**Six-axis robot arm for spot welding and heavy handling**

**Who needs it**
- Integrators who build welding and handling cells for car plants. They buy the arm as a component and add their own tool, fence and program.
- They want one arm that takes either a welding gun or a gripper with its panel.

**Targets**
- Payload 210 kg, its centre up to 250 mm ahead of the tool face and 200 mm off its axis.
- Reach 2,655 mm, from the base axis to the wrist's centre.
- Full circle round the base; wrist bends at least 110° each way.
- At least 90°/s at base, shoulder and elbow, and 120°/s at the wrist.
- Returns to a taught point within ±0.1 mm.
- Arm no heavier than 1,250 kg. Base, with its sockets, within 900 x 700 mm.
- Comes on a floor plate of at most 2.2 x 1.65 m. It stands there unanchored, fully loaded, for slow teaching; the plate is anchored for work at speed.
- Weld spatter, dust and splashes: wrist IP67, the rest IP54.

**Must fit**
- Tool face to ISO 9409-1-125-6-M10.
- Our existing separate control cabinet: 400 V, 2.5 kW on average, plugged in at the base. The arm keeps its position count while unplugged.
- Tool supply at the elbow: 24 V at 1 A, eight signals, two 10 mm air hoses at 10 bar.

**Business**
- 4,000 a year.
- Price about €34,000 without the cabinet; factory cost at most €20,000.
- We have a foundry for iron, steel and light alloys, machining, gear cutting, sheet metal, welding, moulding, hardening and painting. Suppliers cover forgings, extrusions, drives, electrics and special treatments.

**Design reasoning**

**Eleven kilonewton metres at the shoulder**

I start from the load. 210 kg weighs 2,060 N. I put the tool face 215 mm ahead of the wrist's centre, so the load's centre lies up to √(465² + 200²) = 506 mm from there. The shoulder axis goes 312 mm ahead of the base axis and 670 mm up. The lower arm is 1,075 mm long, and the forearm runs 1,280 mm forward, 225 mm above the elbow axis. With the lower arm 76° forward, the wrist's centre reaches 312 + 1,075 × sin 76° + √(1,280² + 225²) = 2,655 mm.

There the payload loads the shoulder with 2,060 × (1.043 + 1.300 + 0.506) = 5.9 kN m. I estimate that the links add 4.8, so the joint must hold about 10.7 kN m. A 30 N m motor on a 225:1 reducer at 80% gives 5.4. I could buy a drive of twice the size, but that brings in another motor and reducer, and holding the load would draw on the 2.5 kW all day. A counterweight half a metre behind the shoulder would need 5,600 / (9.81 × 0.5) = 1,140 kg, which leaves only 110 kg of the mass limit for the arm itself.

So I use springs. Three nested coils of 42CrMo4, hardened, tempered and peened, sit in a can behind the shoulder and pull on a 200 mm crank on the lower arm. The pull is 16.5 kN with the arm upright and 28 kN fully forward. There its lever is 199 mm, which gives 5.6 kN m and leaves the drive about 5.1. About 40° forward the springs help less: they give 20.6 × 0.166 = 3.4 of some 8.75 kN m and leave 5.35. The same motor now serves base, shoulder and elbow, and the cost target favours that: two motor sizes for the whole arm, 12,000 of each a year.

The elbow sees 2,060 × (1.300 + 0.506) = 3.7 kN m from the payload and, by estimate, 1.4 from its own weight. Its 217:1 reducer gives 30 × 217 × 0.8 = 5.2. That is close, and it decides the wrist's layout.

**Three motors at the elbow**

Motors at the wrist would save long shafts. But three of 11 kg add 33 × 9.81 × 1.3 = 420 N m at the elbow, where I have about 100 to spare. They go behind the elbow's gearbox instead, and three shafts, one inside the other, run through the forearm. The reducers sit at the far end, so a shaft carries only 12 × 2 = 24 N m after its 2:1 gears. That allows a tube of 52 over 40 mm, a tube of 38 over 26 and a 24 mm bar, with 1 mm between neighbours.

Wrist roll and bend need 2,060 × 0.506 = 1.04 kN m each; 12 × 2 × 81 × 0.75 gives 1.46. Tool rotation needs 2,060 × 0.2 = 410 N m; 12 × 2 × 51 × 0.7 gives 860. The wrist bends in a fork. One cheek holds the bend reducer. The other takes the last drive past the joint on three spur gears, with a pair of mitre gears before and after them. The fork is scooped out so that the neck lies in it at ±125°.

**A full circle, with the cables in the middle**

A base motor on its own axis would be simplest, but then the looms must wrap round the outside. I set it 137.5 mm off the axis. A 25-tooth pinion turns an 85-tooth gear on a hollow 45:1 reducer, 153:1 in all, and a pipe with a 90 mm bore brings the cables up the axis. Half a metre of loom takes the twist of 185°, or 370° a metre. Power therefore runs as loose fine-stranded wires, and no jacketed cable is thicker than 5 mm.

The drive peaks at 2.5 × 3.67 = 9.2 kN m. The payload's inertia is 210 × 3.16² = 2,100 kg m², and I estimate 1,100 for the arm, so 90°/s takes about 0.55 s.

A fixed stop would cut the travel below 360°. Mine is a lever that swings 60° each way before it meets a buffer, and the turret's dog can so pass the half turn. The dog's tongue is soft steel and bends first; it is the piece to renew after an overrun.

**One arm, on one side**

A two-sided lower arm is stiff, but it needs a second bearing at each end and closes off the side where the motors sit. Each bought cycloidal reducer already has a pair of angular-contact bearings, so I carry the elbow from the left only. The arm steps outward on its way up and keeps the forearm on the robot's centre plane. That plane passes about 4 mm from the middle of the shoulder's bearings, so a payload straight ahead hardly tilts them.

**Iron, and where not**

At 4,000 a year, cored sand castings pay for their patterns. They give hollow links with bosses, ports and stops in one piece, where weldments would need many plates and jigs. Base, turret, lower arm, elbow and wrist are ductile iron, with 3 mm of stock on most machined faces.

The forearm hangs far out, so it is A356 aluminium, at well under half the weight of iron. Its tube is 150 mm across. At the elbow's peak of 13 kN m, the section 560 mm out sees 13 × (1 − 0.56/1.81) = 9.0 kN m on 185,000 mm³, or 49 MPa. The wrist's round cover is the same alloy from a metal mould.

The spur gears are 16MnCr5, hobbed and case-hardened, with their flanks honed by a supplier. Brackets are laser-cut sheet, while the many cable saddles are stamped.

**Supply and assembly**

The panel behind the base takes power, encoder and tool plugs, two air unions and four D cells, whose 6 V keep the encoders' counts. One loom serves the motors and the other the tool. Both climb a rail on the arm's left face, and the tool's ends on a plate beside the elbow. No cable goes on to the wrist.

The arm is built upward: cable pipe, base reducer, turret, shoulder reducer, lower arm. The balancer is closed in a press and pinned in with the arm upright. The elbow follows with the inner bar, then the forearm with the two tubes, and last the wrist, whose splines plug into the two inner shafts. Most grease goes in through nipples on the outside; the bend reducer is filled through the plug hole in its cover, and the roll reducer comes sealed and filled.

The floor plate is 2,200 x 1,650 x 32 mm of S235, the full size allowed. Its 912 kg hold 912 × 0.825 = 752 kg m about the nearer edge, against 210 × (3.16 − 0.825) = 490 from the payload. By my estimate the arm's own weight also helps. A plate of 2,000 x 1,480 mm would hold 744 × 0.74 = 550 kg m against 210 × (3.16 − 0.74) = 508, and 8% is too thin where a fall could crush whoever is teaching.

**Check against the brief**

- Payload: held in every pose, by hand sums, though in one of them lifting it takes the shoulder's drive about 3% over its rating. With the lower arm 40° back and the load stretched out behind, the springs give 20.1 × 0.159 = 3.2 of some 8.75 kN m. That leaves 5.55 for a drive rated at 5.4, which bears more for the seconds of a lift. At rest, friction no longer works against the motor, and it holds the load with at most 5,550 / 225 = 24.7 of its 30 N m. The springs' life at 28 kN is to be tested. Forward, the shoulder has 1% to spare and the elbow 2%. The links' weights are estimates, so the first arm must be weighed, and until then such margins show nothing. The 3% stays open too: before release the mean torque over a working cycle has to come out below the rating, or the springs must be stronger.
- Reach: met, 2,655 mm.
- Full circle: met, ±185°. Wrist bend: met, ±125°.
- Speed: met unloaded, with 120, 105 and 110°/s at base, shoulder and elbow, and 140, 140 and 220°/s at the wrist. Lifting the full load at 90°/s takes some 5,350 × 1.57 / 0.8 = 10.5 kW from the shoulder's 5.5 kW motor, at 3,375 rpm. By the same sum the elbow's like motor must give 10.0 kW, and the 2.5 kW motors of wrist roll and bend 2.9 at 120°/s, so the short-time torque of all four at these speeds has to be checked.
- Return within ±0.1 mm: to be tested. The base gears' 0.2 mm of backlash is worth 0.2 / 106 / 45 × 3,160 = 0.13 mm at the load, so points must be approached from one side.
- Mass: 1,090 kg expected, to be weighed. Base: met, about 796 x 620 mm over sockets and nipple.
- Plate: size met; standing free under load to be tested. For work at speed it has four 18 mm anchor holes, but the anchors' pull at the drives' peak is still to be worked out.
- IP67 and IP54: to be tested.
- Tool face: met, with six M10 and two 10 mm dowel holes on a 125 mm circle round an 80 mm pilot. Cabinet: 400 V met, average power to be tested. It plugs in at the base, but whether the sockets' pins and the motors' 18 and 7.3 A suit the existing cabinet must be checked against its wiring diagram. Position count: met by the cells; their life is to be tested.
- Tool supply at the elbow: met, by two 24 V cores of 0.5 A each, eight signal cores and two 10 mm hoses with 10 bar unions.
- Cost: not costed; the parts need pricing against the €20,000 before release. The spring balancer, the two motor sizes and the cast links serve it.

I see three weak spots. At full speed and reach the base swings with some 7 kJ; the tongue takes about 5 and the brake 1, so the controller must brake too. The shoulder's and elbow's thin buffers take only 35 to 65 J, a touch at jogging speed; limits and brakes must stop anything faster. And at the far ends of shoulder and elbow the looms bend to a radius of 69 to 92 mm, where I would like 131, so the free loops there must be longer or their saddles moved, and their life then needs a flexing test. Nor can the first two stay, for a failed controller would drive a loaded arm through them: the base needs a tongue that takes the whole swing alone, and shoulder and elbow need crushable stops for full load and speed. That need is missed. For the tongue I have to work out a section and a stroke that also take the drive's push, with a lever, pin and screws that outlast it; for the crushable stops, the force that their lugs bear and the travel that the crushing costs. The model below doesn't have these stops yet, and can't be released without them.

design.py (build123d, millimetres) builds the pieces and their assembly, and ends with product, the parts list, where each made piece names the folder of its shop programs. Part 1 of 4:

FILE: design.py
"""Six-axis industrial arm, 210 kg payload, 2,655 mm reach, on its floor plate.

Each link is drawn in its own frame: x forward, y to the robot's left, z up, with the
lower arm upright and the forearm level. Round pieces lie along z of their joint's plane.
"""

import math
from collections import defaultdict
from functools import cache
from typing import NamedTuple

from build123d import *


# ---------------------------------------------------------------- axes and pose
J2_X, J2_Z = 312, 670
ARM_L = 1075
ELBOW_RISE = 225
FOREARM_L = 1280
HAND_L = 215
ARM_LEAN, FOREARM_PITCH, WRIST_ROLL = -25, 14, 5

# ---------------------------------------------------------------- shop sizes
STOCK = 3  # machining stock on castings
DRAFT = 1.5
SLOPE = math.tan(math.radians(DRAFT))
LEAD = 0.8  # lead-in chamfer of seats and shaft ends
RIM_BREAK, EDGE_BREAK = 1, 0.4  # chamfers on the edges that a hand meets: of castings and plate; of sheet and of open holes
PLAY = 0.05  # off the diameter of pilots and sliding fits
TIGHT = 0.03  # interference of press fits between ground faces; twice that where one is bored or turned
SNUG, SNUG_SMALL = 0.015, 0.011  # and of bearing rings that turn (m5 on shafts, N7 in bores); on shafts to 20 across. Rings that stand are size for size (K6)
PITCH = {4: 0.7, 5: 0.8, 6: 1, 8: 1.25, 10: 1.5, 12: 1.75, 16: 2, 20: 2.5}
CLEAR = {4: 4.5, 5: 5.5, 6: 6.6, 8: 9, 10: 11, 12: 13.5, 16: 17.5, 20: 24}
HEAD = {4: 7, 5: 8.5, 6: 10, 8: 13, 10: 16, 12: 18, 16: 24, 20: 30}  # ISO 4762
HEX_KEY = {4: 3, 5: 4, 6: 5, 8: 6, 10: 8, 12: 10, 16: 14, 20: 17}
# Keys by the shaft's diameter: width, height, length, depth in the shaft and in the hub. Each keyed gear is also pressed on, and its
# fit alone holds twice the peak torque; the two thin-walled tubes (35, 50) have room for a 5 x 5 only
KEYS = {15: (5, 5, 20, 3, 2.3), 20: (6, 6, 16, 3.5, 2.8), 35: (5, 5, 12, 3, 2.3), 40: (12, 6, 18, 3.9, 2.2), 50: (5, 5, 20, 3, 2.3)}
RUN_OUT = 3  # the groove behind a splined socket
SHIM = 1  # DIN 988 rings, chosen at assembly to set each mitre gear's mesh


# ---------------------------------------------------------------- planes and patterns
def along_x(x=0, y=0, z=0, way=1):
    return Plane((x, y, z), x_dir=(0, 0, 1), z_dir=(way, 0, 0))


def along_y(y=0, x=0, z=0, way=1):
    return Plane((x, y, z), x_dir=(0, 0, 1), z_dir=(0, way, 0))


def along_z(z=0, x=0, y=0, way=1):
    return Plane((x, y, z), x_dir=(1, 0, 0), z_dir=(0, 0, way))


def side_view(y):
    """Sketched in x and z; it looks to the robot's right."""
    return Plane((0, y, 0), x_dir=(1, 0, 0), z_dir=(0, -1, 0))


def front_view(x):
    """Sketched in y and z; it looks forward."""
    return Plane((x, 0, 0), x_dir=(0, 1, 0), z_dir=(1, 0, 0))


def level(plane, z=0, way=1, at=(0, 0)):
    """A plane parallel to another, facing the same way or back."""
    return Plane(plane.from_local_coords((*at, z)), x_dir=plane.x_dir, z_dir=plane.z_dir * way)


def within(plane, inner):
    """A plane that is given in another plane's coordinates."""
    return Plane(plane.location * inner.location)


def polar(r, angle):
    return r * math.cos(math.radians(angle)), r * math.sin(math.radians(angle))


def radial(plane, r, angle, z):
    """On a barrel round the plane's axis, looking outward."""
    return within(plane, Plane((*polar(r, angle), z), x_dir=(0, 0, 1), z_dir=(*polar(1, angle), 0)))


def tangential(plane, r, angle, z, way):
    """On the flank of a lug, looking round the plane's axis."""
    return within(plane, Plane((*polar(r, angle), z), x_dir=(*polar(1, angle), 0), z_dir=(*polar(way, angle + 90), 0)))


def circle(r, count, start=0):
    return [polar(r, start + 360 * k / count) for k in range(count)]


def clusters(r, groups, each, step, start=0):
    return [polar(r, start + 360 * g / groups + step * (k - (each - 1) / 2)) for g in range(groups) for k in range(each)]


def corners(u, v):
    return [(u, v), (-u, v), (-u, -v), (u, -v)]


def oblong(u0, u1, v0, v1, r=0):
    return [(u0, v0, r), (u1, v0, r), (u1, v1, r), (u0, v1, r)]


def wedge(r0, r1, a0, a1, corner, wall=0):
    """Four corners between two radii and two angles, or that much wall inside them."""
    return [(*polar(r, angle + way * math.degrees(wall / r)), corner) for r, angle, way in ((r0 + wall, a0, 1), (r1 - wall, a0, 1), (r1 - wall, a1, -1), (r0 + wall, a1, -1))]


def cast_rim(r, z, way=1, stock=STOCK):
    """The corners (r, z) of a cast chamfer round the face at z; it is deeper than the stock, so that facing leaves no square edge."""
    return [(r, z - way * RIM_BREAK), (r - RIM_BREAK - stock, z + way * stock)][::way]


def octagon(flats, diagonal, r=0):
    a, b = flats / 2, diagonal / math.sqrt(2) - flats / 2
    return [(u, v, r) for u, v in ((a, -b), (a, b), (b, a), (-b, a), (-a, b), (-a, -b), (-b, -a), (b, -a))]


# ---------------------------------------------------------------- features
def sketch(plane, points):
    """A face inside corners (u, v) or (u, v, radius)."""
    turns, edges = [], []
    if sum(a[0] * b[1] - a[1] * b[0] for a, b in zip(points, points[1:] + points[:1])) < 0:
        points = points[::-1]
    for k, point in enumerate(points):
        here = Vector(*point[:2])
        back, on = ((Vector(*p[:2]) - here).normalized() for p in (points[k - 1], points[(k + 1) % len(points)]))
        r, half = point[2] if len(point) > 2 else 0, math.radians(back.get_angle(on)) / 2
        turns.append([here + back * (r / math.tan(half)), here + (back + on).normalized() * (r / math.sin(half) - r), here + on * (r / math.tan(half))] if r else [here])
    for turn, following in zip(turns, turns[1:] + turns[:1]):
        if len(turn) > 1:
            edges.append(Edge.make_three_point_arc(*turn))
        if (following[0] - turn[-1]).length > 1e-5:
            edges.append(Edge.make_line(turn[-1], following[0]))
    return plane * Face(Wire(edges))


def spun(profile, plane=Plane.XY, mode=Mode.ADD):
    """Revolves corners (r, z) or (r, z, radius) about the plane's axis."""
    revolve(sketch(within(plane, Plane.XZ), profile), Axis(plane.origin, plane.z_dir), mode=mode)


def drum(r, z0, z1, plane=Plane.XY, inner=0, mode=Mode.ADD):
    spun([(inner, z0), (r, z0), (r, z1), (inner, z1)], plane, mode)


def block(plane, outline, height, draft=0, edge=0, foot=0, bevel=0, mode=Mode.ADD):
    """Extrudes an outline with draft; edge and foot round its far and its near rim, and bevel chamfers the far one."""
    def solid():
        with BuildPart() as part:
            extrude(sketch(plane, outline), height, taper=draft)
            for feature, size, end in ((fillet, edge, -1), (fillet, foot, 0), (chamfer, bevel, -1)):
                if size:
                    feature(part.faces().sort_by(Axis(plane.origin, plane.z_dir * height))[end].edges(), size)
        return part.part
    add(solid(), mode=mode)


def blend(builder, radius):
    """Fillets the seam that the last feature made."""
    fillet(builder.edges(Select.NEW), radius)


def rod_of(profile, plane):
    """The solid that a round cutter of that profile takes away."""
    return Solid.revolve(sketch(within(plane, Plane.XZ), profile), 360, Axis(plane.origin, plane.z_dir))


class Seat(NamedTuple):
    """A milled round seat, face or groove. The plane lies at its mouth and looks out of the metal."""
    at: Plane
    d: float
    depth: float
    cored: float = 0  # open already inside this diameter
    lead: float = 0
    island: float = 0  # left standing inside this diameter

    def solids(self):
        r, inner = self.d / 2, self.island / 2
        mouth = [(r, -self.lead), (r + self.lead, 0)] if self.lead else [(r, 0)]
        return [rod_of([(inner, 0), (inner, -self.depth), (r, -self.depth), *mouth], self.at)]

    def as_cast(self):
        """The drafted pocket that the pattern leaves for a blind seat in a heavy place."""
        r, floor = self.d / 2 - STOCK, STOCK - self.depth
        return rod_of([(0, floor), (r, floor, 3), (r + SLOPE * (2 * STOCK - floor), 2 * STOCK), (0, 2 * STOCK)], self.at)

    def from_pocket(self):
        """The two cuts that finish that pocket: down its wall, and across its floor."""
        return [self._replace(depth=self.depth - STOCK, cored=self.d - 2 * STOCK), Seat(level(self.at, STOCK - self.depth), self.d, STOCK)]


class Pocket(NamedTuple):
    """A milled flat, slot or keyway."""
    at: Plane
    length: float
    width: float
    depth: float
    r: float = 10

    def solids(self):
        outline = oblong(-self.length / 2, self.length / 2, -self.width / 2, self.width / 2, self.r)
        return [Solid.extrude(sketch(self.at, outline), self.at.z_dir * -self.depth)]


class Drill(NamedTuple):
    """Holes of one kind: "drill", "flat" (counterbore), "ream" or "tap" (thread deep, at the major diameter)."""
    at: Plane
    spots: list
    d: float
    depth: float
    kind: str = "drill"
    thread: float = 0
    pitch: float = 0
    lead: float = 0  # the mouth's chamfer

    @property
    def core(self):
        return round(self.d - self.pitch, 2)

    def mouths(self):
        return [level(self.at, at=spot) for spot in self.spots]

    def solids(self):
        wall = [(self.d / 2, -self.depth)]
        if 0 < self.thread < self.depth:
            wall = [(self.core / 2, -self.depth), (self.core / 2, -self.thread), (self.d / 2, -self.thread)]
        wall += [(self.d / 2, -self.lead), (self.d / 2 + self.lead, 0)] if self.lead else [(self.d / 2, 0)]
        return [rod_of([(0, 0), (0, -self.depth - 0.3 * self.core * (self.kind == "tap" and self.d > 26)), *wall], mouth) for mouth in self.mouths()]

    def broken(self, lead=EDGE_BREAK):
        return self._replace(lead=lead)

    def threads(self):
        return [{"male": False, "d": self.d, "pitch": self.pitch, "from": list(m.origin), "to": list(level(m, -self.thread).origin)} for m in self.mouths()]


def tapped(at, spots, d, thread, depth=0, pitch=0):
    pitch = pitch or PITCH[d]
    return Drill(at, spots, d, depth or thread + 3 * pitch, "tap", thread, pitch)


class Bolts(NamedTuple):
    """A pattern of cap screws, grade 12.9, set with threadlocker. The plane lies under their heads; grip is what they clamp."""
    at: Plane
    spots: list
    d: int
    length: int
    grip: float

    def on(self, plane):
        return self._replace(at=within(plane, self.at))

    def clear(self, depth=0):
        return Drill(self.at, self.spots, CLEAR[self.d], (depth or self.grip) + 0.5)

    def clear_from_behind(self):
        return Drill(level(self.at, -self.grip, -1), [(u, -v) for u, v in self.spots], CLEAR[self.d], self.grip + 0.5)

    def sunk(self, depth):
        return Drill(level(self.at, depth), self.spots, HEAD[self.d] + (1 if self.d < 10 else 2), depth, "flat")

    def tapped(self, thread=0):
        return tapped(level(self.at, -self.grip), self.spots, self.d, thread or self.length - self.grip + 2 * PITCH[self.d])


def faced(at, d, cored=0, rise=STOCK + 3):
    """Takes the stock off a round face."""
    return Seat(level(at, rise), d, rise, cored)


def flat(at, length, width, rise=STOCK + 3):
    """Takes the stock off a pad."""
    return Pocket(level(at, rise), length, width, rise)


def bore(at, d, depth):
    """A pilot or bearing seat, H7, in a cored hole."""
    return Seat(at, d, depth, d - 2 * STOCK, LEAD)


def port_thread(at, d, depth):
    """M10 x 1 for a grease nipple, M12 x 1.5 for a plug."""
    return tapped(at, [(0, 0)], d, 13, depth, 1 if d == 10 else 1.5)


def port(at, d, depth):
    """A spot-faced grease port."""
    return [Drill(level(at, 8), [(0, 0)], d + 6, 8, "flat"), port_thread(at, d, depth)]


def key_seat(d, z):
    """On a shaft along z, over the middle of its key."""
    return along_x(d / 2, 0, z)


def keyway(d, z):
    width, _, length, sunk, _ = KEYS[d]
    return Pocket(level(key_seat(d, z), 0.5), length, width, sunk + 0.5, width / 2)


def keyed(d):
    """A hub's keyway: its width, and its reach from the axis."""
    return KEYS[d][0], d / 2 + KEYS[d][4]


def witness(plane, r, angle, z):
    """One of the two zero marks of an axis, which stand in line at its zero."""
    return Drill(radial(plane, r + 1, angle, z), [(0, 0)], 3, 3)


def machine(cuts):
    if cuts:
        add([solid for cut in cuts for solid in cut.solids()], mode=Mode.SUBTRACT)


def casting(outside, room, cuts):
    with BuildPart() as part:
        add(outside)
        add(room, mode=Mode.SUBTRACT)
        machine(cuts)
    return part.part


class Teeth(NamedTuple):
    """Involute teeth, 20 degrees, from z0 to z1; one stands on +x."""
    module: float
    count: int
    z0: float = 0
    z1: float = 0
    # The quench swells a gear and may take 0.14 of a pair's 0.2 of backlash; honing brings the flanks back to these sizes. The hob cuts them to size here
    backlash: float = 0.1

    @property
    def pitch_r(self):
        return self.module * self.count / 2

    @property
    def tip_r(self):
        return self.pitch_r + self.module

    @property
    def root_r(self):
        return self.pitch_r - 1.25 * self.module

    @property
    def base_r(self):
        return self.pitch_r * math.cos(math.radians(20))

    def half(self, r):
        """Half of a tooth's angle at that radius."""
        roll = lambda radius: math.tan(a := math.acos(min(self.base_r / radius, 1))) - a
        return math.degrees((math.pi * self.module / 2 - self.backlash) / (2 * self.pitch_r) + roll(self.pitch_r) - roll(r))

    def gaps(self):
        low, edges = max(self.base_r, self.root_r), []
        for k in range(self.count):
            mid, step = 360 * k / self.count, 360 / self.count
            at = lambda r, side, turn=0: (*polar(r, mid + turn + side * self.half(r)), self.z0)
            for side in (-1, 1):
                edges.append(Edge.make_three_point_arc(*(at(r, side) for r in (low, self.pitch_r, self.tip_r))))
                if low > self.root_r:
                    edges.append(Edge.make_line(at(self.root_r, side), at(low, side)))
            edges += [Edge.make_line(at(self.tip_r, -1), at(self.tip_r, 1)), Edge.make_line(at(self.root_r, 1), at(self.root_r, -1, step))]
        return Face(Wire.make_circle(self.tip_r + 1, along_z(self.z0)), [Wire.combine(edges)[0]])

    @property
    def socket_bore(self):
        return 2 * (self.pitch_r - self.module)

    @property
    def socket_r(self):
        return self.pitch_r + 1.25 * self.module

    def socket(self):
        """The outline of the socket that these teeth enter as a spline; all of the play comes off the shaft."""
        radii, full = [self.root_r + (self.socket_r - self.root_r) * k / 3 for k in range(4)], self._replace(backlash=0)
        return [polar(r, 360 * k / self.count + side * full.half(r)) for k in range(self.count) for side in (-1, 1) for r in radii[::-side]]


def spline(module, count, z0, z1):
    return Teeth(module, count, z0, z1, backlash=0.03)


class Round(NamedTuple):
    """A turned piece: outside and inside are steps (diameter, from z, to z), in rising z."""
    outside: list
    inside: list = ()
    cuts: list = ()
    teeth: Teeth = None
    keyway: tuple = None  # broached: width, and reach from the axis
    groove: tuple = None  # for a circlip: diameter, from z, to z
    neck: tuple = None  # in which the hob runs out: diameter, from z, to z
    socket: Teeth = None  # a broached spline in the upper end

    @property
    def run_out(self):
        return math.ceil(2 * self.socket.socket_r), self.socket.z0 - RUN_OUT, self.socket.z0

    @property
    def keyed_span(self):
        return self.outside[0][1], self.outside[-1][2]

    def wall(self, steps, way):
        """The corners (r, z) of one side; its ends and its free shoulders are chamfered."""
        points = []
        for k, (d, z0, z1) in enumerate(steps):
            for z, other, inward in ((z0, k - 1, 1), (z1, k + 1, -1)):
                drop = way * (d - steps[other][0]) / 2 if 0 <= other < len(steps) else 9
                toothed = self.teeth and not self.neck and way > 0 and d == 2 * self.teeth.tip_r
                points += [(d / 2 - way * 0.5, z), (d / 2, z + inward * 0.5)][::inward] if drop > 1.4 and not toothed else [(d / 2, z)]
        return points

    def profile(self):
        z0, z1 = self.outside[0][1], self.outside[-1][2]
        inside = self.wall(self.inside, -1) if self.inside else [(0, z0), (0, z1)]
        return self.wall(self.outside, 1) + inside[::-1]


def turned(piece):
    with BuildPart() as part:
        spun(piece.profile())
        if piece.teeth:
            extrude(piece.teeth.gaps(), piece.teeth.z1 - piece.teeth.z0, dir=(0, 0, 1), mode=Mode.SUBTRACT)
        if piece.keyway:
            (width, reach), (z0, z1) = piece.keyway, piece.keyed_span
            block(along_z(z0), oblong(0, reach, -width / 2, width / 2), z1 - z0, mode=Mode.SUBTRACT)
        for d, z0, z1 in filter(None, (piece.groove, piece.neck)):
            drum(d, z0, z1, inner=d / 2, mode=Mode.SUBTRACT)
        if piece.socket:
            d, z0, z1 = piece.run_out
            drum(d / 2, z0, z1, mode=Mode.SUBTRACT)
            block(along_z(z1), piece.socket.socket(), piece.socket.z1 - z1, mode=Mode.SUBTRACT)
        machine(piece.cuts)
    return part.part


class Flange(NamedTuple):
    """Legs (angle, straight length) bent on from the edge a to b, which has the sheet on its left."""
    a: tuple
    b: tuple
    legs: list


class Sheet(NamedTuple):
    """A sheet-metal piece on the plane of its underside; the inner bend radius is one thickness."""
    at: Plane
    t: float
    outline: list
    cuts: list = ()
    flanges: list = ()
    windows: list = ()
    breaks: tuple = (0, 0)  # chamfers round the underside and the top of a flat piece that is too long for the tumbler

    def legs(self, flange):
        """For each leg: the planes where its bend starts and ends (x onward, y along the bend), the bend's axis, angle and length."""
        edge = (Vector(*flange.b) - Vector(*flange.a)).normalized()
        start = within(self.at, Plane((*flange.a, 0), x_dir=(edge.Y, -edge.X, 0), z_dir=(0, 0, 1)))
        for angle, length in flange.legs:
            pivot = Pos(0, 0, 2 * self.t if angle > 0 else -self.t)
            end = Plane(start.location * pivot * Rot(0, -angle, 0) * pivot.inverse())
            yield start, end, Axis((start.location * pivot).position, start.y_dir * -angle), angle, length
            start = level(end, at=(length, 0))


def folded(sheet):
    with BuildPart() as part:
        block(sheet.at, sheet.outline, sheet.t)
        for size, side in zip(sheet.breaks, (0, -1)):
            if size:
                chamfer(part.faces().sort_by(Axis(sheet.at.origin, sheet.at.z_dir))[side].edges(), size)
        for flange in sheet.flanges:
            width = math.dist(flange.a, flange.b)
            for start, end, axis, angle, length in sheet.legs(flange):
                revolve(sketch(within(start, Plane.YZ), oblong(0, width, 0, sheet.t)), axis, abs(angle))
                block(end, leg_outline(length, width, (angle, length) == flange.legs[-1]), sheet.t)
        for window in sheet.windows:
            block(sheet.at, window, sheet.t, mode=Mode.SUBTRACT)
        machine(sheet.cuts)
    return part.part


def leg_outline(length, width, last):
    return [(0, 0), (length, 0, 3 * last), (length, width, 3 * last), (0, width)]


def blended(rows, count):
    """Rows at even steps on smooth curves through the given ones, which never overshoot them."""
    rates = [[(v - u) / (b[0] - a[0]) for u, v in zip(a, b)] for a, b in zip(rows, rows[1:])]
    slopes = [rates[0], *([2 * p * q / (p + q) if p * q > 0 else 0 for p, q in zip(a, b)] for a, b in zip(rates, rates[1:])), rates[-1]]
    for i in range(count):
        z = rows[0][0] + (rows[-1][0] - rows[0][0]) * i / (count - 1)
        k = max(j for j in range(len(rates)) if rows[j][0] <= z)
        h = rows[k + 1][0] - rows[k][0]
        t = (z - rows[k][0]) / h
        yield [(1 + 2 * t) * (1 - t) ** 2 * a + t * (1 - t) ** 2 * h * p + t * t * (3 - 2 * t) * b + t * t * (t - 1) * h * q
               for a, b, p, q in zip(rows[k], rows[k + 1], slopes[k], slopes[k + 1])]


# ---------------------------------------------------------------- standard parts
BEARINGS = {  # bore, outside, width
    "6008": (40, 68, 15), "6010": (50, 80, 16), "6302": (15, 42, 13), "6304": (20, 52, 15), "6803": (17, 26, 5), "6804": (20, 32, 7),
    "6812": (60, 78, 10), "6820": (100, 125, 13), "6907": (35, 55, 10), "5902": (15, 28, 18)}
BEARING_KINDS = {  # the sealed ones keep the grease of the gearbox and of the wrist out of the forearm; C4 where both rings are tight, else C3
    "6008": "ball bearing 6008-2RS C3", "6803": "ball bearing 6803-2RS C4", "6010": "ball bearing 6010-2RS C4", "6907": "ball bearing 6907-2RS C4",
    "6804": "ball bearing 6804 C4", "5902": "needle and angular-contact ball bearing NKIA 5902 C3, C 10.6 kN, C0 13.6 kN"}
PIN_D, NEEDLE_OD, NEEDLE_W, NEEDLE_SEAL_W = 40, 50, 20, 5  # needle bearing NK 40/20 and its seal
CIRCLIPS = {15: (1, 14.3, 3.6, 1.7), 20: (1.2, 19, 4, 2), 35: (1.5, 33, 5.6, 2.5)}  # DIN 471: thickness, groove, lug, plier hole
SQUEEZED, RECESS = 0.8, 1.4  # an O-ring's room in cords: across the faces that squeeze it, and along a spigot


def make_screw(d, length):
    with BuildPart() as screw:
        r, head = d / 2, HEAD[d] / 2
        spun([(0, -length), (r - 0.5, -length), (r, 0.5 - length), (r, 0), (head, 0), (head, 0.9 * d), (head - 0.1 * d, d), (0, d)])
        block(along_z(d), circle(HEX_KEY[d] / math.sqrt(3), 6), -0.55 * d, mode=Mode.SUBTRACT)
    return screw.part


def make_nut(d, flats, height):
    with BuildPart() as nut:
        block(Plane.XY, circle(flats / math.sqrt(3), 6), height)
        drum(d / 2, 0, height, mode=Mode.SUBTRACT)
    return nut.part


def make_ring(d, outside, length):
    """A washer, a bush, a needle bearing, or a coil spring at its fitted length."""
    with BuildPart() as ring:
        drum(outside / 2, 0, length, inner=d / 2)
    return ring.part


def make_inner_ring(d, outside, width):
    with BuildPart() as ring:
        drum(d / 2 + (outside - d) * 0.16, 0, width, inner=d / 2)
        with Locations((0, 0, width / 2)):
            Torus((d + outside) / 4, (outside - d) * 0.14 + 0.02, mode=Mode.SUBTRACT)
    return ring.part


def make_outer_ring(d, outside, width):
    with BuildPart() as ring:
        drum(outside / 2, 0, width, inner=outside / 2 - (outside - d) * 0.16)
        with Locations((0, 0, width / 2)):
            Torus((d + outside) / 4, (outside - d) * 0.14)  # the row of balls
    return ring.part


def make_o_ring(d, cord):
    with BuildPart() as ring:
        Torus((d + cord) / 2, cord / 2)
    return ring.part


def o_ring_groove(at, d, cord):
    return Seat(at, d + 2 * cord + 1.4, SQUEEZED * cord, island=d - 0.6)


def sealed_bore(at, d, cord, depth):
    """A pilot bore, with a recess at its mouth for an O-ring on the spigot."""
    recess = RECESS * cord
    return [Seat(at, d + 2 * SQUEEZED * cord, recess, d - 2 * STOCK, 0.5), Seat(level(at, -recess), d, depth - recess, d - 2 * STOCK, 0.3)]


def make_lip_seal(d, outside, width):
    r, h = d / 2, (outside - d) / 2
    section = [(0.22, 0), (1, 0), (1, 1), (0.75, 1), (0.75, 0.28), (0.35, 0.28), (0.35, 0.95), (0.23, 0.95), (0, 0.72), (0.2, 0.28)]
    with BuildPart() as seal:
        spun([(r + a * h, b * width) for a, b in section])
    return seal.part


def make_dowel(d, length):
    with BuildPart() as dowel:
        spun([(0, 0), (d / 2 - 1, 0), (d / 2, 1), (d / 2, length - 1), (d / 2 - 1, length), (0, length)])
    return dowel.part


SPRING_PIN_D = 6  # nominal diameter: that of the drilled hole
SPRING_PIN_L = 40  # length
SPRING_PIN_WALL = 1.2  # wall thickness
SPRING_PIN_CHAMFER = 1.3  # length of the tapered ends
SPRING_PIN_SLOT = 0.72  # slot width, fitted


def make_spring_pin_pin():
    with BuildPart() as pin:
        with Locations((0, 0, -SPRING_PIN_L / 2)):
            Cylinder(SPRING_PIN_D / 2, SPRING_PIN_L)
            chamfer(pin.edges().filter_by(GeomType.CIRCLE), SPRING_PIN_CHAMFER, 0.5 * SPRING_PIN_WALL)
            Cylinder(SPRING_PIN_D / 2 - SPRING_PIN_WALL, SPRING_PIN_L, mode=Mode.SUBTRACT)
        with Locations((0, -SPRING_PIN_D / 2, -SPRING_PIN_L / 2)):
            Box(SPRING_PIN_SLOT, SPRING_PIN_D, SPRING_PIN_L, mode=Mode.SUBTRACT)
    return pin.part


def key_name(d):
    return "Key {}x{}x{}".format(*KEYS[d])


def make_key(d):
    width, height, length, *_ = KEYS[d]
    with BuildPart() as key:
        with BuildSketch():
            SlotOverall(length, width)
        extrude(amount=height)
        chamfer(key.faces().sort_by(Axis.Z)[0].edges() + key.faces().sort_by(Axis.Z)[-1].edges(), 0.3)
    return key.part


def make_circlip(d):
    t, groove, lug, hole = CIRCLIPS[d]
    r, eyes = groove / 2, [(way * lug, -math.sqrt((groove + lug) ** 2 / 4 - lug ** 2)) for way in (-1, 1)]
    with BuildPart() as ring:
        drum(r + lug / 2, 0, t, along_z(0, 0, lug / 8))
        for eye in eyes:
            drum(0.55 * lug, 0, t, along_z(0, *eye))
        drum(r, 0, t, mode=Mode.SUBTRACT)
        block(Plane.XY, oblong(-lug / 2, lug / 2, -d, 0), t, mode=Mode.SUBTRACT)
        machine([Drill(along_z(t), eyes, hole, t)])
    return ring.part


def circlip_groove(d, z, way=1):
    """Its diameter and ends, beyond the face at z that the circlip holds."""
    t, groove, *_ = CIRCLIPS[d]
    return groove, *sorted((z, z + way * (t + 0.1)))


def make_grease_nipple():
    with BuildPart() as nipple:
        spun([(0, -5.5), (5, -5.5), (5, 1), (3, 3), (2.45, 4.4), (2.45, 5.8), (3.25, 6.8), (3.25, 7.9), (1.6, 10.5), (0, 10.5)])
        block(Plane.XY, circle(11 / math.sqrt(3), 6), 3)
    return nipple.part


def make_grease_plug():
    with BuildPart() as plug:
        spun([(0, -10), (5.1, -10), (6, -9.1), (6, -0.9), (5.1, 0), (0, 0)])
        block(Plane.XY, circle(6 / math.sqrt(3), 6), -5, mode=Mode.SUBTRACT)
    return plug.part


# ---------------------------------------------------------------- servo motors
class Motor(NamedTuple):
    """Its flange lies on z = 0, the shaft points to -z, and the sockets to +x."""
    name: str
    size: float
    body: float  # length of the black body
    lid: float  # and of the red end plate
    pilot: float
    circle: float
    bolt: int
    flange: float
    shaft: float
    shoulder: float
    reach: float
    key: float
    o_ring: tuple
    kg: float

    @property
    def bolts(self):
        return Bolts(along_z(self.flange), circle(self.circle / 2, 4, 45), self.bolt, 35 if self.bolt > 8 else 20, self.flange)

    @property
    def power(self):
        return along_x(self.size / 2 + 14, 0, self.body - 28)

    @property
    def signal(self):
        return along_x(CAP_L / 2 + 14, 0, self.body + self.lid + 15)

    @property
    def keyway(self):
        return self.key, self.shaft / 2 + 3.3

    @property
    def hollow_r(self):
        return self.size / 2 - 10


LARGE = Motor("AC servo motor 400 V 5.5 kW, 30 N m, 4000 rpm, with 90 V brake and absolute encoder", 174, 182, 16, 114.3, 200, 12, 18, 32, 15, 79, 10, (125, 3), 25)
SMALL = Motor("AC servo motor 400 V 2.5 kW, 12 N m, 4000 rpm, with 90 V brake and absolute encoder", 130, 158, 0, 110, 145, 8, 12, 19, 18, 68, 6, (114, 2.5), 11)
CAP_L, CAP_W, CAP_H = 92, 76, 30  # the encoder's cap


def make_motor_housing(m):
    waist = m.circle - HEAD[m.bolt] - 4
    with BuildPart() as housing:
        block(Plane.XY, octagon(m.size, m.circle + 2.6 * m.bolt, 4), m.flange)
        block(Plane.XY, octagon(m.size - 4, waist - 4, 5), m.body - 1)  # the laminated stack
        block(along_z(m.flange), octagon(m.size, waist, 5), 14)
        block(along_z(m.body - 56), octagon(m.size, waist, 5), 56, edge=2)
        drum(m.pilot / 2 - PLAY / 2, -5, 0)
        block(level(m.power, -15), oblong(-20, 20, -20, 20, 4), 5)
        drum(13, -12, 0, m.power)  # M23 socket for power and brake
        drum(m.hollow_r, m.flange, m.body - 8, mode=Mode.SUBTRACT)
        drum(m.shaft / 2 + 4 + PLAY / 2, -5, m.flange, mode=Mode.SUBTRACT)
        drum(8 + PLAY / 2, m.body - 8, m.body, mode=Mode.SUBTRACT)
        machine([m.bolts.clear(), o_ring_groove(along_z(way=-1), *m.o_ring)])
    return housing.part


def make_motor_stator(m):
    with BuildPart() as stator:
        spun(oblong(m.size / 4 + 1, m.hollow_r, m.flange + 4, m.body - 48, 6))
    return stator.part


def make_motor_rotor(m):  # magnets, brake disc and code disc on the shaft
    r, top = m.shaft / 2, m.body + m.lid
    with BuildPart() as rotor:
        spun([(0, -m.reach), (r - LEAD, -m.reach), (r, LEAD - m.reach), (r, -m.shoulder), (r + 4, -m.shoulder), (r + 4, m.body - 8.1), (8, m.body - 8.1), (8, top + 8), (0, top + 8)])
        drum(m.size / 4, m.flange + 14, m.body - 58)
        drum(m.hollow_r - 12, m.body - 38, m.body - 33)
        drum(20, top + 6, top + 8)
        block(along_x(r - 2), oblong(4 - m.reach, -m.shoulder - 4, -m.key / 2, m.key / 2, m.key / 2), 5)
        machine([shaft_thread(m)])
    return rotor.part


def shaft_thread(m):
    return tapped(along_z(-m.reach, way=-1), [(0, 0)], m.bolt, 2.5 * m.bolt)


def make_motor_brake(m):  # spring-applied
    with BuildPart() as brake:
        drum(m.hollow_r, m.body - 43, m.body - 8, inner=m.shaft / 2 + 8)
        drum(m.hollow_r - 10, m.body - 38.2, m.body - 32.8, mode=Mode.SUBTRACT)
    return brake.part


def make_encoder(m):  # its board on a carrier round the code disc
    top = m.body + m.lid
    with BuildPart() as encoder:
        drum(27, m.body, top + 11, inner=23)
        drum(31, top + 11, top + 12.6)
        for spot in corners(12, 10):
            block(along_z(top + 12.6, *spot), oblong(-6, 6, -5, 5), 2)
    return encoder.part


def make_encoder_cap(m):
    top = m.body + m.lid
    with BuildPart() as cap:
        if m.lid:
            block(along_z(m.body), octagon(m.size - 2, m.circle - 24, 8), m.lid, draft=6, edge=4)
            for spot in circle(m.circle / 2 - 25, 4, 45):  # the end plate's screws
                spun([(0, 0), (5, 0), (5, 4, 1), (0, 4)], along_z(top, *spot))
            block(front_view(CAP_L / 2 + 8), [(-34, top), (-34, top + 34, 8), (34, top + 34, 8), (34, top), (27, top), (27, top + 29, 4), (-27, top + 29, 4), (-27, top)], 14)  # guards the plug
        block(along_z(top), oblong(-CAP_L / 2, CAP_L / 2, -CAP_W / 2, CAP_W / 2, 24), CAP_H, draft=5, edge=7)
        for spot in corners(CAP_L / 2 - 7, CAP_W / 2 - 5):  # screw lugs
            spun([(0, 0), (8, 0), (8, 8, 1), (3.5, 8), (3.5, 12), (0, 12)], along_z(top, *spot))
        block(level(m.signal, -22), oblong(-12, 12, -16, 16, 4), 12)
        drum(8, -12, 0, m.signal)  # M12 socket
        drum(32, m.body, top + CAP_H - 6, mode=Mode.SUBTRACT)
    return cap.part


def motor_seat(m, at):
    """The pilot bore and the tapped holes that a motor's flange asks of a casting."""
    return [bore(at, m.pilot, 8), m.bolts.on(at).tapped()]


# ---------------------------------------------------------------- cycloidal reducers
class Reducer(NamedTuple):
    """Along z of its joint's plane, the carrier's face toward +z."""
    name: str
    ratio: int
    kg: float
    back: float
    flange: tuple  # from z, to z, radius
    front: float
    out: float  # the carrier's face
    body_r: float
    nose_r: float
    carrier_r: float
    head: float  # the carrier's thickness at its face
    input_r: float
    case_bolts: Bolts
    carrier_bolts: Bolts
    carrier_ring: int = 0  # bore of the O-ring in the carrier's face, inside its screws
    passages: tuple = ()  # three ways for the grease through the carrier: their radius from the axis, and their diameter

    @property
    def race_r(self):
        return min(self.body_r, self.nose_r) - 12

    @property
    def row(self):
        """The section of a main bearing."""
        return min(round(self.race_r / 7), 16)

    @property
    def rows(self):
        return self.back + 8, self.out - self.head - self.row

    @property
    def seat(self):
        """The face of the casting that the case is bolted to."""
        return level(self.case_bolts.at, -self.case_bolts.grip)

    @property
    def case_ring(self):
        return 2 * self.body_r + 3, 2 if self.body_r < 100 else 3


RV1 = Reducer("hollow cycloidal reducer 45:1, 4900 N m, with output seal", 45, 88, 185, (205, 250, 222), 288, 301, 175, 182, 170, 38, 66,
              Bolts(along_z(250), circle(202, 16, 11.25), 16, 70, 45), Bolts(along_z(366), [polar(154, angle) for angle in (*range(35, 146, 11), 200, 211, 302, 312, 322)], 16, 90, 65), 250, (100, 16))
RV2 = Reducer("cycloidal reducer 225:1, 5400 N m, with output seal", 225, 56, -45, (45, 70, 172), 70, 76, 142, 142, 128, 32, 24,
              Bolts(along_z(57), circle(161, 24, 7.5), 12, 35, 12), Bolts(along_z(100), clusters(106, 3, 7, 13, 90), 12, 45, 24), 134, (48, 16))
RV3 = Reducer("cycloidal reducer 217:1, 5200 N m, with output seal", 217, 42, 100, (178, 202, 150), 202, 209, 122, 122, 112, 32, 24,
              Bolts(along_z(191), circle(139, 20, 9), 10, 30, 13), Bolts(along_z(233), clusters(90, 3, 6, 15, 60), 12, 45, 24), 134, (48, 16))
RV4 = Reducer("hollow cycloidal reducer 81:1, 1500 N m, splined input, sealed and greased", 81, 15, 955, (990, 1022, 111), 1040, 1046, 84, 93, 88, 24, 33,
              Bolts(along_z(1013), circle(102, 12, 15), 8, 40, 23), Bolts(along_z(1072), clusters(78, 3, 8, 12, 30), 8, 40, 26), 134)
RV5 = Reducer("cycloidal reducer 81:1, 1500 N m, with output seal", 81, 14, -155, (-141, -127, 114), -72, -64, 88, 88, 62, 16, 26,
              Bolts(along_z(-132.5, way=-1), circle(101, 5, -66) + circle(101, 5, -42), 8, 20, 5.5), Bolts(along_z(-146, way=-1), clusters(54, 3, 6, 16, 90), 8, 95, 82), 0, (32, 7))
RV6 = Reducer("cycloidal reducer 51:1, 950 N m, with output seal", 51, 9, 146, (150, 166, 88), 197, 201, 76, 88, 72, 20, 10,
              Bolts(along_z(157), [(u, v) for u in (-79, 79) for v in (-56, 70)] + [(u, v) for u in (-46, 46) for v in (-98, 100)], 8, 20, 7), Bolts(along_z(206.5), circle(55, 12, 15), 8, 16, 5.5))
NOSE = [(-120, -68), (-88, -92), (64, -92), (118, -52), (118, 52), (64, 92), (-88, 92), (-120, 68)]  # y and z round the J6 flange
COVER_BOLTS = Bolts(along_z(-153, way=-1), circle(101, 5, -90), 8, 40, 26)
COVER_RING = (181, 2)
CENTRE_GEAR_BOLTS = Bolts(along_z(334), circle(74, 6), 6, 40, 30)
J4_SPLINE = spline(1, 48, RV4.back, RV4.back + 30)
CROSS_X = 114  # the second cross shaft, ahead of J5


def make_reducer_case(rv):
    z0, z1, r = rv.flange
    with BuildPart() as case:
        drum(rv.body_r - PLAY / 2, rv.back, z0)
        if rv is RV6:
            block(along_z(z0), [(z, -y, 10) for y, z in NOSE], z1 - z0, edge=2)
        else:
            spun([(0, z0), (r - PLAY / 2, z0, 1), (r - PLAY / 2, z1, 1), (0, z1)])
        if rv.front > z1:
            spun([(0, z1), (rv.nose_r - PLAY / 2, z1), (rv.nose_r - PLAY / 2, rv.front, 2), (0, rv.front)])
        drum(rv.race_r - rv.row + 1, rv.back, rv.front, mode=Mode.SUBTRACT)  # the ring of pins
        drum(rv.race_r, rv.back, rv.rows[0] + rv.row, mode=Mode.SUBTRACT)
        drum(rv.race_r, rv.rows[1], rv.front, mode=Mode.SUBTRACT)
        drum(rv.carrier_r + 0.5, rv.out - rv.head - 1, rv.front, mode=Mode.SUBTRACT)
        lip = rv.race_r - 1 + PLAY / 2 if rv is RV5 else rv.carrier_r
        drum(lip + 3, rv.front - 6, rv.front - 2, inner=lip)  # the output seal, as part of the case
        machine([rv.case_bolts.clear(), o_ring_groove(level(rv.seat, way=-1), *rv.case_ring)])
        if rv is not RV1:
            machine([rv.case_bolts.sunk(rv.case_bolts.d + 1)])
        if rv is RV6:
            machine([witness(Plane.XY, rv.nose_r, 0, rv.front - 7)])
        if rv is RV5:
            drum(rv.race_r + 4, rv.back - 3, rv.back, inner=12 + PLAY / 2)  # the end plate, in which the input runs
            machine([rv.carrier_bolts.sunk(13), COVER_BOLTS.clear(), o_ring_groove(along_z(z0, way=-1), *COVER_RING)])
    return case.part


def make_reducer_bearing(rv):
    """One of the two angular-contact main bearings."""
    with BuildPart() as bearing:
        spun(oblong(rv.race_r - rv.row + PLAY / 2, rv.race_r, PLAY, rv.row - PLAY, 1))
    return bearing.part


def make_reducer_carrier(rv):
    waist, neck = rv.race_r - rv.row, rv.out - rv.head
    with BuildPart() as carrier:
        spun([(0, rv.back + 1), (rv.race_r - 1, rv.back + 1), (rv.race_r - 1, rv.rows[0]), (waist, rv.rows[0]), (waist, neck), (0, neck)])
        spun([(0, neck), (rv.carrier_r - PLAY / 2, neck), (rv.carrier_r - PLAY / 2, rv.out, LEAD), (0, rv.out)])
        if rv is RV5:
            drum(rv.race_r - 1, neck, rv.front)
            drum(HUB_BORE / 2 - PLAY / 2, rv.out, rv.out + 4, inner=36)
            machine([rv.carrier_bolts.clear(), rv.carrier_bolts.sunk(9)])
        else:
            machine([rv.carrier_bolts.tapped()])
        drum(rv.input_r + PLAY / 2, rv.back, rv.out if rv in (RV1, RV5) else neck + PLAY, mode=Mode.SUBTRACT)
        if rv is RV1:
            drum(84, rv.out - 13, rv.out, mode=Mode.SUBTRACT)
        if rv is RV6:
            drum(SMALL_MITRE.hub / 2 + 3, rv.back, CROSS_X + SMALL_MITRE.back + 1, mode=Mode.SUBTRACT)
        if rv is RV4:
            drum(24, neck, rv.out, mode=Mode.SUBTRACT)
            drum(rv.input_r + 4, neck - 8 - PLAY, neck + PLAY, mode=Mode.SUBTRACT)
        if rv in (RV2, RV3):
            drum(62, rv.out - 3, rv.out, mode=Mode.SUBTRACT)  # leads the grease to the arm's outlet
        if rv.passages:
            machine([Drill(along_z(rv.out), circle(rv.passages[0], 3), rv.passages[1], rv.out - rv.back)])
        if rv.carrier_ring:
            machine([o_ring_groove(along_z(rv.out), rv.carrier_ring, 3)])
    return carrier.part


def make_j1_input():
    with BuildPart() as sleeve:
        drum(RV1.input_r, RV1.back + 10, RV1.out, inner=54)
        drum(82, RV1.out - 13 + PLAY, RV1.out + 3, inner=54)
        drum(58 - PLAY / 2, RV1.out, RV1.out + 8, inner=54)
        machine([CENTRE_GEAR_BOLTS.tapped()])
    return sleeve.part


def make_coaxial_input(rv, motor_z):
    """The input gear of J2 or J3, keyed on the motor's shaft."""
    start, end = motor_z + LARGE.shoulder, motor_z + LARGE.reach + 2
    with BuildPart() as gear:
        drum(rv.input_r, start, rv.out - rv.head)
        drum(LARGE.shaft / 2, start, end, mode=Mode.SUBTRACT)
        block(along_z(start), oblong(0, LARGE.keyway[1], -LARGE.key / 2, LARGE.key / 2), end - start, mode=Mode.SUBTRACT)
    return gear.part


def make_j4_input():
    with BuildPart() as sleeve:
        drum(RV4.input_r, RV4.back, RV4.out - RV4.head, inner=21)
        drum(RV4.input_r + 3, RV4.out - RV4.head - 8, RV4.out - RV4.head, inner=21)  # its locating bearing
        block(along_z(RV4.back), J4_SPLINE.socket(), J4_SPLINE.z1 + 2 - RV4.back, mode=Mode.SUBTRACT)
    return sleeve.part


def make_j5_input():
    with BuildPart() as shaft:
        drum(RV5.input_r, RV5.back + 1, -BIG_MITRE.back)
        drum(12, RV5.back - 3, RV5.back + 1)
        drum((BIG_MITRE.bore + SNUG) / 2, -BIG_MITRE.back, -BIG_MITRE.web)
        machine([keyway(BIG_MITRE.bore, -BIG_MITRE.key)])
    return shaft.part


def make_j6_input():
    with BuildPart() as shaft:
        drum(RV6.input_r, CROSS_X + SMALL_MITRE.back, RV6.out - RV6.head)
        drum((SMALL_MITRE.bore + SNUG_SMALL) / 2, CROSS_X + SMALL_MITRE.web, CROSS_X + SMALL_MITRE.back)
        machine([keyway(SMALL_MITRE.bore, CROSS_X + SMALL_MITRE.key)])
    return shaft.part


# ---------------------------------------------------------------- mitre gears
class Mitre(NamedTuple):
    """A bought, hardened mitre gear; z runs from the apex of its cone to the back of its shim."""
    module: float
    count: int
    face: float
    bore: float
    hub: float
    web: float
    back: float

    @property
    def key(self):
        return (self.web + self.back - SHIM) / 2


BIG_MITRE = Mitre(3, 28, 14, 40, 60, 42, 64)
SMALL_MITRE = Mitre(2.5, 20, 10, 15, 30, 19, 42)


def make_mitre_gear(g):
    cone = g.module * g.count / math.sqrt(2)
    spur = Teeth(g.module, g.count * math.sqrt(2), backlash=0.05)  # the teeth as they lie on the back cone; their flanks are three facets
    toe, tip, root = 1 - g.face / cone, g.module, -1.25 * g.module
    at = lambda h, f=1: (f * (cone + h) / math.sqrt(2), f * (cone - h) / math.sqrt(2))
    flank = [polar(cone + h, 180 / spur.count - spur.half(cone + h)) for h in (root, -0.5 * tip, 0.3 * tip, 1.2 * tip)]
    gap = [(r - cone, w) for r, w in flank] + [(r - cone, -w) for r, w in flank[::-1]]
    section = lambda f: Wire.make_polygon([(at(h, f)[0], w * f, at(h, f)[1]) for h, w in gap])
    heel, dish, crest = at(root - 2), at(root - 1, toe), at(0.5 * math.sqrt(2))  # the tips are turned off at 1 over the pitch diameter
    with BuildPart() as gear:
        r, back = (g.bore - SNUG) / 2, g.back - SHIM
        spun([(r, g.web), (dish[0] - 1, g.web), dish, at(tip, toe), at(tip, crest[0] / at(tip)[0]), crest, heel, (g.hub / 2, heel[1] + 3), (g.hub / 2, back), (r, back)])
        cutter = Solid.make_loft([section(toe - 0.08), section(1.08)], ruled=True)
        add([cutter.rotate(Axis.Z, 360 * (k + 0.5) / g.count) for k in range(g.count)], mode=Mode.SUBTRACT)
        width, reach = keyed(g.bore)
        block(along_z(g.web), oblong(0, reach, -width / 2, width / 2), back - g.web, mode=Mode.SUBTRACT)
    return gear.part


# ---------------------------------------------------------------- cable saddles and buffers
CONDUIT = 28  # the bore of both looms' conduits, which are 37.4 across
LOOM, BARE_LOOM = 37, 21  # a saddle's room for one loom in its conduit, and in its thin sleeve
SADDLE_T, SADDLE_W = 2, 40
TAPPED_T = 4  # sheet that is tapped M4


def saddle_bolts(at, looms, length=6):
    reach = looms * LOOM / 2 + 16
    return Bolts(level(at, SADDLE_T), [(-reach, 0), (reach, 0)], 4, length, SADDLE_T)


def saddle(looms, size=LOOM):
    """It stands on z = 0, and the looms run along y."""
    u, v, legs = looms * size / 2 - SADDLE_T, SADDLE_W / 2, [(-90, size - 3 * SADDLE_T), (90, 20 + looms * (LOOM - size) / 2)]
    return Sheet(along_z(size), SADDLE_T, oblong(-u, u, -v, v), [saddle_bolts(Plane.XY, looms).clear()], [Flange((u, -v), (u, v), legs), Flange((-u, v), (-u, -v), legs)])


def make_single_saddle():
    return folded(saddle(1))


def make_double_saddle():
    return folded(saddle(2))


def make_base_saddle():
    return folded(saddle(2, BARE_LOOM))


BUFFER_BOLTS = Bolts(along_z(2), [(-16, 0), (16, 0)], 4, 8, 2)
BUFFER_PLATE = Sheet(Plane.XY, 2, oblong(-28, 28, -16, 16, 3), [BUFFER_BOLTS.clear()])
BUFFER_PAD = Sheet(along_z(2), 6, BUFFER_PLATE.outline, [Drill(along_z(8), BUFFER_BOLTS.spots, 8, 6)])


def make_buffer_plate():
    return folded(BUFFER_PLATE)


def make_buffer_pad():
    return folded(BUFFER_PAD)


# ---------------------------------------------------------------- floor plate and base
PLATE_L, PLATE_W, PLATE_T, PLATE_X = 2200, 1650, 32, -18
FOOT_L, FOOT_W, FOOT_T, FOOT_CORNER = 688, 610, 35, 24
FOOT = [(u * (FOOT_L / 2 - a), v * (FOOT_W / 2 - b), 8) for u, v in corners(1, 1) for a, b in ((0, FOOT_CORNER), (FOOT_CORNER, 0))[::u * v]]
BASE_TOP, BASE_R, BASE_FLOOR = RV1.flange[0], 228, 168
BLOCK_L, BLOCK_TOP = 216, 168  # the block on the right side, with the J1 reducer's grease ports
TUNNEL_X, TUNNEL_W, TUNNEL_TOP = -345, 310, 178
ANCHOR_FLOOR, ANCHOR_WASHER_D, ANCHOR_WASHER_T = 18, 40, 8  # a screw's 190 kN press its thick washer on the iron with 240 MPa
ANCHOR_BOLTS = Bolts(along_z(ANCHOR_FLOOR + ANCHOR_WASHER_T), corners(220, 270) + corners(297, 212), 20, 55, ANCHOR_FLOOR + ANCHOR_WASHER_T)
ANCHOR_SEATS = [Seat(along_z(FOOT_T, *spot), ANCHOR_WASHER_D + 2, FOOT_T - ANCHOR_FLOOR) for spot in ANCHOR_BOLTS.spots]
PIPE_BOLTS = Bolts(along_z(BASE_FLOOR + 9), circle(64, 4, 45), 6, 16, 9)
PIPE_RING = (104, 2)
BOX_BOLTS = Bolts(along_x(TUNNEL_X - TAPPED_T, way=-1), [(z, y) for z in (45, 155) for y in (-139, 139)], 8, 16, TAPPED_T)
# The frame's earth screw clamps a plain washer, the lug and a toothed washer on the tunnel's bare, milled face
EARTH_SEAT, TOOTHED_T, LUG_T, LUG_L, LUG_BARREL_R, EARTH_WASHER_T = along_x(TUNNEL_X, -139, 100, -1), 0.7, 1, 15, 2.8, 1.6
EARTH_GRIP = TOOTHED_T + LUG_T + EARTH_WASHER_T
FRAME_EARTH = Bolts(level(EARTH_SEAT, EARTH_GRIP), [(0, 0)], 6, 12, EARTH_GRIP)
MARK_BOLTS = Bolts(along_z(BLOCK_TOP + 3), [(0, -256), (0, -276)], 6, 12, 3)
SUMP_Z = 110
BASE_PLUG, BASE_NIPPLE = (along_y(1 - FOOT_W / 2, x, 132, -1) for x in (-48, 40))
BASE_SADDLE = Plane((-185, 0, 85), x_dir=(0, 1, 0), z_dir=(0, 0, -1))
# J1's swinging stop lies behind the turret. The dog's tongue carries its lever over to a buffer, and stands at 186 degrees. Lever and pin
# are of tempered steel and stronger than the tongue, which bends from 110 kN on and so takes up an overrun
STOP_PIVOT, STOP_L, STOP_H, STOP_SWING, FINGER_R, FINGER_H = along_z(BASE_TOP + 3, -264), 88, 36, 60, 22, 68
STOP_HUB_R, STOP_BORE, STOP_PLAY = 40, 52, 0.3
STOP_PIN_D, STOP_PIN_L, LUG_ROOT, LUG_FACE = 48, 54, -38, FINGER_R + BUFFER_PLATE.t + BUFFER_PAD.t
J1_STOPS = [Plane(level(tangential(STOP_PIVOT, 64, 180 + way * STOP_SWING, 0, -way), -LUG_FACE).location * Rot(-way * DRAFT, 0, 0) * Pos(0, way * STOP_H / 2)) for way in (-1, 1)]
FLOOR_PLATE = Sheet(along_z(-PLATE_T, PLATE_X), PLATE_T, oblong(-PLATE_L / 2, PLATE_L / 2, -PLATE_W / 2, PLATE_W / 2, 4), [
    ANCHOR_BOLTS.tapped(PLATE_T + 5),
    tapped(along_z(0, PLATE_X), corners(1002, 733) + [(-1002, 0), (1002, 0), (0, -745), (0, 745)], 20, PLATE_T + 5).broken(RIM_BREAK),
    Drill(along_z(0, PLATE_X), corners(896, 733), 18, PLATE_T + 1).broken(RIM_BREAK)], breaks=(0, RIM_BREAK))


def make_floor_plate():
    return folded(FLOOR_PLATE)


def make_bolt_cap():
    with BuildPart() as cap:
        r = HEAD[20] / 2
        spun([(0, 0), (r, 0), (r, -10), (r + 1.5, -10), (r + 1.5, 10, 3), (6, 10, 1), (6, 3), (0, 3)])
    return cap.part


def make_earth_lug():
    barrel = along_y(0, 0, LUG_BARREL_R)
    with BuildPart() as lug:
        drum(5.5, 0, LUG_T)
        block(Plane.XY, oblong(-2, 2, 0, LUG_L - 6), LUG_T)
        drum(LUG_BARREL_R, LUG_L - 6, LUG_L, barrel, inner=LUG_BARREL_R - LUG_T - 0.1)
        drum(3.2, 0, LUG_T, mode=Mode.SUBTRACT)
    return lug.part

@cache
def base_outside():
    sole = along_z(-STOCK)
    with BuildPart() as base:
        spun([(0, -STOCK), (297, -STOCK), (296, 18, 30), (BASE_R + 1, 168, 60), *cast_rim(BASE_R, BASE_TOP), (0, BASE_TOP + STOCK)])
        block(sole, oblong(-BLOCK_L / 2 - 4, BLOCK_L / 2 + 4, -FOOT_W / 2 - 4, -100, 12), BLOCK_TOP + STOCK, DRAFT, edge=5)
        blend(base, 14)
        block(sole, oblong(TUNNEL_X - STOCK - 2.4, -100, -TUNNEL_W / 2 - 4, TUNNEL_W / 2 + 4, 10), TUNNEL_TOP + STOCK, 1.1, edge=4)
        blend(base, 10)
        block(sole, FOOT, FOOT_T + STOCK, DRAFT, edge=4)
        blend(base, 10)
        block(along_z(FOOT_T - 5), oblong(250, 322, -75, 75, 8), 18, 12, edge=4)  # the bar on the front foot
        block(level(STOP_PIVOT, LUG_ROOT), oblong(-62, 50, -108, 108, 20), 32, DRAFT, edge=3)
        block(level(STOP_PIVOT, LUG_ROOT), oblong(-STOP_HUB_R, 45, -STOP_HUB_R, STOP_HUB_R, STOP_HUB_R - 1), STOCK - LUG_ROOT, DRAFT)
        for way in (-1, 1):
            root, face = Plane(level(STOP_PIVOT, LUG_ROOT).location * Rot(0, 0, 180 + way * STOP_SWING)), LUG_FACE + SLOPE * LUG_ROOT
            block(root, [(u, way * (face + v), 5) for u, v in ((30, 0), (98, 0), (98, 52), (30, 30))], STOP_H + 2 - LUG_ROOT, DRAFT, edge=2)
        add([seat.as_cast() for seat in ANCHOR_SEATS], mode=Mode.SUBTRACT)
    return base.part


@cache
def base_room():
    with BuildPart() as room:
        spun([(0, -20), (272, -20), (272, 30, 20), (216, BASE_FLOOR - 16, 20), (0, BASE_FLOOR - 16)])
        block(along_z(-20), oblong(-BLOCK_L / 2 + 14, BLOCK_L / 2 - 14, -FOOT_W / 2 + 20, -100, 14), SUMP_Z + 6, edge=10)
        block(along_z(SUMP_Z - 14), oblong(-80, 80, -FOOT_W / 2, -112, 20), 80, mode=Mode.SUBTRACT)
        block(along_z(SUMP_Z), oblong(-66, 66, -FOOT_W / 2 + 20, -126, 10), 36, edge=6, foot=6)  # the grease's way to the ports
        block(along_z(SUMP_Z + 20), oblong(-44, 44, -162, -130, 10), 60)
        block(front_view(TUNNEL_X - 40), oblong(-124, 124, 24, 146, 16), 240)  # the cables' tunnel
        block(level(BASE_SADDLE, STOCK), oblong(-64, 64, -22, 22, 8), -80, mode=Mode.SUBTRACT)
        block(along_z(-20), oblong(-FOOT_L / 2 - 12, FOOT_L / 2 + 12, -175, 175), 28)  # reliefs between the feet
        for x in (-148, 148):
            block(along_z(-20, x), oblong(-32, 32, -FOOT_W / 2 - 4, FOOT_W / 2 + 4), 28)
        drum(49, 100, BASE_TOP)
        drum(STOP_PIN_D / 2 - STOCK, -STOP_PIN_L - 20, 20, STOP_PIVOT)  # cores out the stop's lug
        drum(RV1.body_r - STOCK, BASE_FLOOR + STOCK, BASE_TOP + 20)
    return room.part


SOLE_CUTS = [
    *[flat(along_z(0, *spot, way=-1), 180, 146) for spot in corners(264, 242)],
    *[flat(along_z(0, 0, y, way=-1), 250, 84) for y in (-276, 276)],
    flat(BASE_SADDLE, 138, 54), saddle_bolts(BASE_SADDLE, 2, 8).tapped()]
BASE_CUTS = [
    faced(RV1.seat, 2 * BASE_R + 8, 2 * RV1.body_r - 10), bore(RV1.seat, 2 * RV1.body_r, 24), RV1.case_bolts.tapped(),
    faced(along_z(BASE_FLOOR), 156, 90), *sealed_bore(along_z(BASE_FLOOR), *PIPE_RING, 17), PIPE_BOLTS.tapped(),
    faced(STOP_PIVOT, 2 * STOP_HUB_R + 4), bore(STOP_PIVOT, STOP_PIN_D, STOP_PIN_L + 1), *[BUFFER_BOLTS.on(at).tapped() for at in J1_STOPS],
    *[cut for seat in ANCHOR_SEATS for cut in seat.from_pocket()], Drill(along_z(ANCHOR_FLOOR), ANCHOR_BOLTS.spots, CLEAR[20], ANCHOR_FLOOR + 0.5),
    Drill(along_z(FOOT_T), corners(294, 274), 20, FOOT_T + 1).broken(), tapped(along_z(FOOT_T), corners(256, 236), 12, 20).broken(), flat(along_z(BLOCK_TOP, 0, -246), 44, 30, 12), MARK_BOLTS.tapped(),
    flat(along_x(TUNNEL_X, 0, 88, -1), 200, TUNNEL_W + 24), BOX_BOLTS.tapped(), FRAME_EARTH.tapped(),
    *port(BASE_PLUG, 12, 24), *port(BASE_NIPPLE, 10, 24), tapped(along_y(-FOOT_W / 2 - 4, way=-1), [(32, -14), (32, 46)], 12, 14)]


def make_base():
    return casting(base_outside(), base_room(), SOLE_CUTS + BASE_CUTS)


@cache
def lever_outside():
    with BuildPart() as lever:
        spun([(0, 0), (STOP_HUB_R, 0), (STOP_HUB_R - SLOPE * (STOP_H + STOCK), STOP_H + STOCK), (0, STOP_H + STOCK)])
        block(Plane.XY, oblong(-STOP_L - FINGER_R, 0, -FINGER_R, FINGER_R, FINGER_R - 1), STOP_H - 2, DRAFT)
        spun([(0, 1), (FINGER_R - 0.5, 1), (FINGER_R - 0.5 - SLOPE * FINGER_H, FINGER_H, 3), (0, FINGER_H)], along_z(0, -STOP_L))
    return lever.part


LEVER_CUTS = [faced(along_z(STOP_H), 2 * STOP_HUB_R + 4), Seat(along_z(STOP_H), STOP_BORE, STOP_H + 0.5, lead=LEAD)]
STOP_PIN = Round([(STOP_PIN_D + 2 * TIGHT, -STOP_PIN_L, 0), (STOP_BORE - STOP_PLAY, 0, STOP_H + 1), (STOP_BORE + 10, STOP_H + 1, STOP_H + 7)])


def make_stop_lever():
    with BuildPart() as lever:
        add(lever_outside())
        machine(LEVER_CUTS)
    return lever.part


def make_stop_pin():
    return turned(STOP_PIN)


POINTER = Flange((14, -237), (-14, -237), [(90, 36), (-15, 26), (15, 55)])  # joggled to pass inside the dog's skirt
MARK_STRIP = Sheet(along_z(BLOCK_TOP), 3, [(-14, -288, 3), (14, -288, 3), POINTER.a, POINTER.b], flanges=[POINTER])
POINTER_TIP = [end for _, end, *_ in MARK_STRIP.legs(POINTER)][-1]
ZERO_MARK = MARK_STRIP._replace(cuts=[MARK_BOLTS.clear(), Drill(level(POINTER_TIP, 3), [(47, 14)], 3, 3)])


def make_zero_mark():
    return folded(ZERO_MARK)


# The connector box: a channel with welded ends
BOX_W, BOX_Z0, BOX_Z1, BOX_D = 500, 10, 205, 75
PANEL_GASKET_T, PANEL_GASKET_FITTED = 2, 1.7
PANEL_FACE = along_x(TUNNEL_X - BOX_D - PANEL_GASKET_FITTED - TAPPED_T, way=-1)
PANEL_BOLTS = Bolts(PANEL_FACE, [(z, y) for z in (BOX_Z0 + 19, BOX_Z1 - 19) for y in range(-230, 231, 115)], 4, 10, TAPPED_T + PANEL_GASKET_FITTED)
BASE_SOCKETS = [level(PANEL_FACE, at=spot) for spot in ((107, -85), (85, -25), (85, 35))]  # power, encoders, tool signals
BASE_UNIONS = [level(PANEL_FACE, at=(z, 88)) for z in (65, 105)]
BATTERY_SEAT = level(PANEL_FACE, at=(108, -188))
PANEL_EARTH = Bolts(level(PANEL_FACE, -TAPPED_T - 1, -1, (150, -128)), [(0, 0)], 4, 5, 1)
SIGNAL_SOCKET, ENCODER_SOCKET, POWER_SOCKET = 35, 41.5, 65  # heavy-duty housings, sizes 6B, 10B and 24B: half the distance of their screws
UNION_HOLE = 20.5
BATTERY_BOLTS = Bolts(along_z(8), corners(48, 30), 4, 12, 8)
BATTERY_CUTOUT = (39.5, 39.5)
CELL_D, CELL_L = 34.2, 61.5  # IEC R20


def socket_bolts(size):
    return Bolts(along_z(4), corners(size, 16), 4, 8, 4)


def box_end_screw(y, way):
    """It shuts the hole for the user's earth strap in an end of the box."""
    return Bolts(along_y(y, TUNNEL_X - 54, 154, way), [(0, 0)], 5, 8, 0)


def socket_cutout(size):
    return size - 9, 17.5


def cutout(sheet_plane, at, size):
    u, v, _ = sheet_plane.to_local_coords(at.origin)
    a, b = size if abs(at.x_dir.dot(sheet_plane.x_dir)) > 0.5 else size[::-1]
    return oblong(u - a, u + a, v - b, v + b, 2)


def channel(u0, u1, v0, v1, legs):
    """Two like flanges on opposite edges of a rectangle."""
    return [Flange((u1, v0), (u1, v1), legs), Flange((u0, v1), (u0, v0), legs)]


PANEL_SOCKETS = list(zip(("Power socket", "Encoder socket", "Signal socket"), (POWER_SOCKET, ENCODER_SOCKET, SIGNAL_SOCKET), BASE_SOCKETS))
PANEL_OUTLINE = oblong(BOX_Z0, BOX_Z1, -BOX_W / 2, BOX_W / 2, 4)
BOX_WEB = (BOX_Z0 + 2 * TAPPED_T, BOX_Z1 - 2 * TAPPED_T, TAPPED_T - BOX_W / 2, BOX_W / 2 - TAPPED_T)
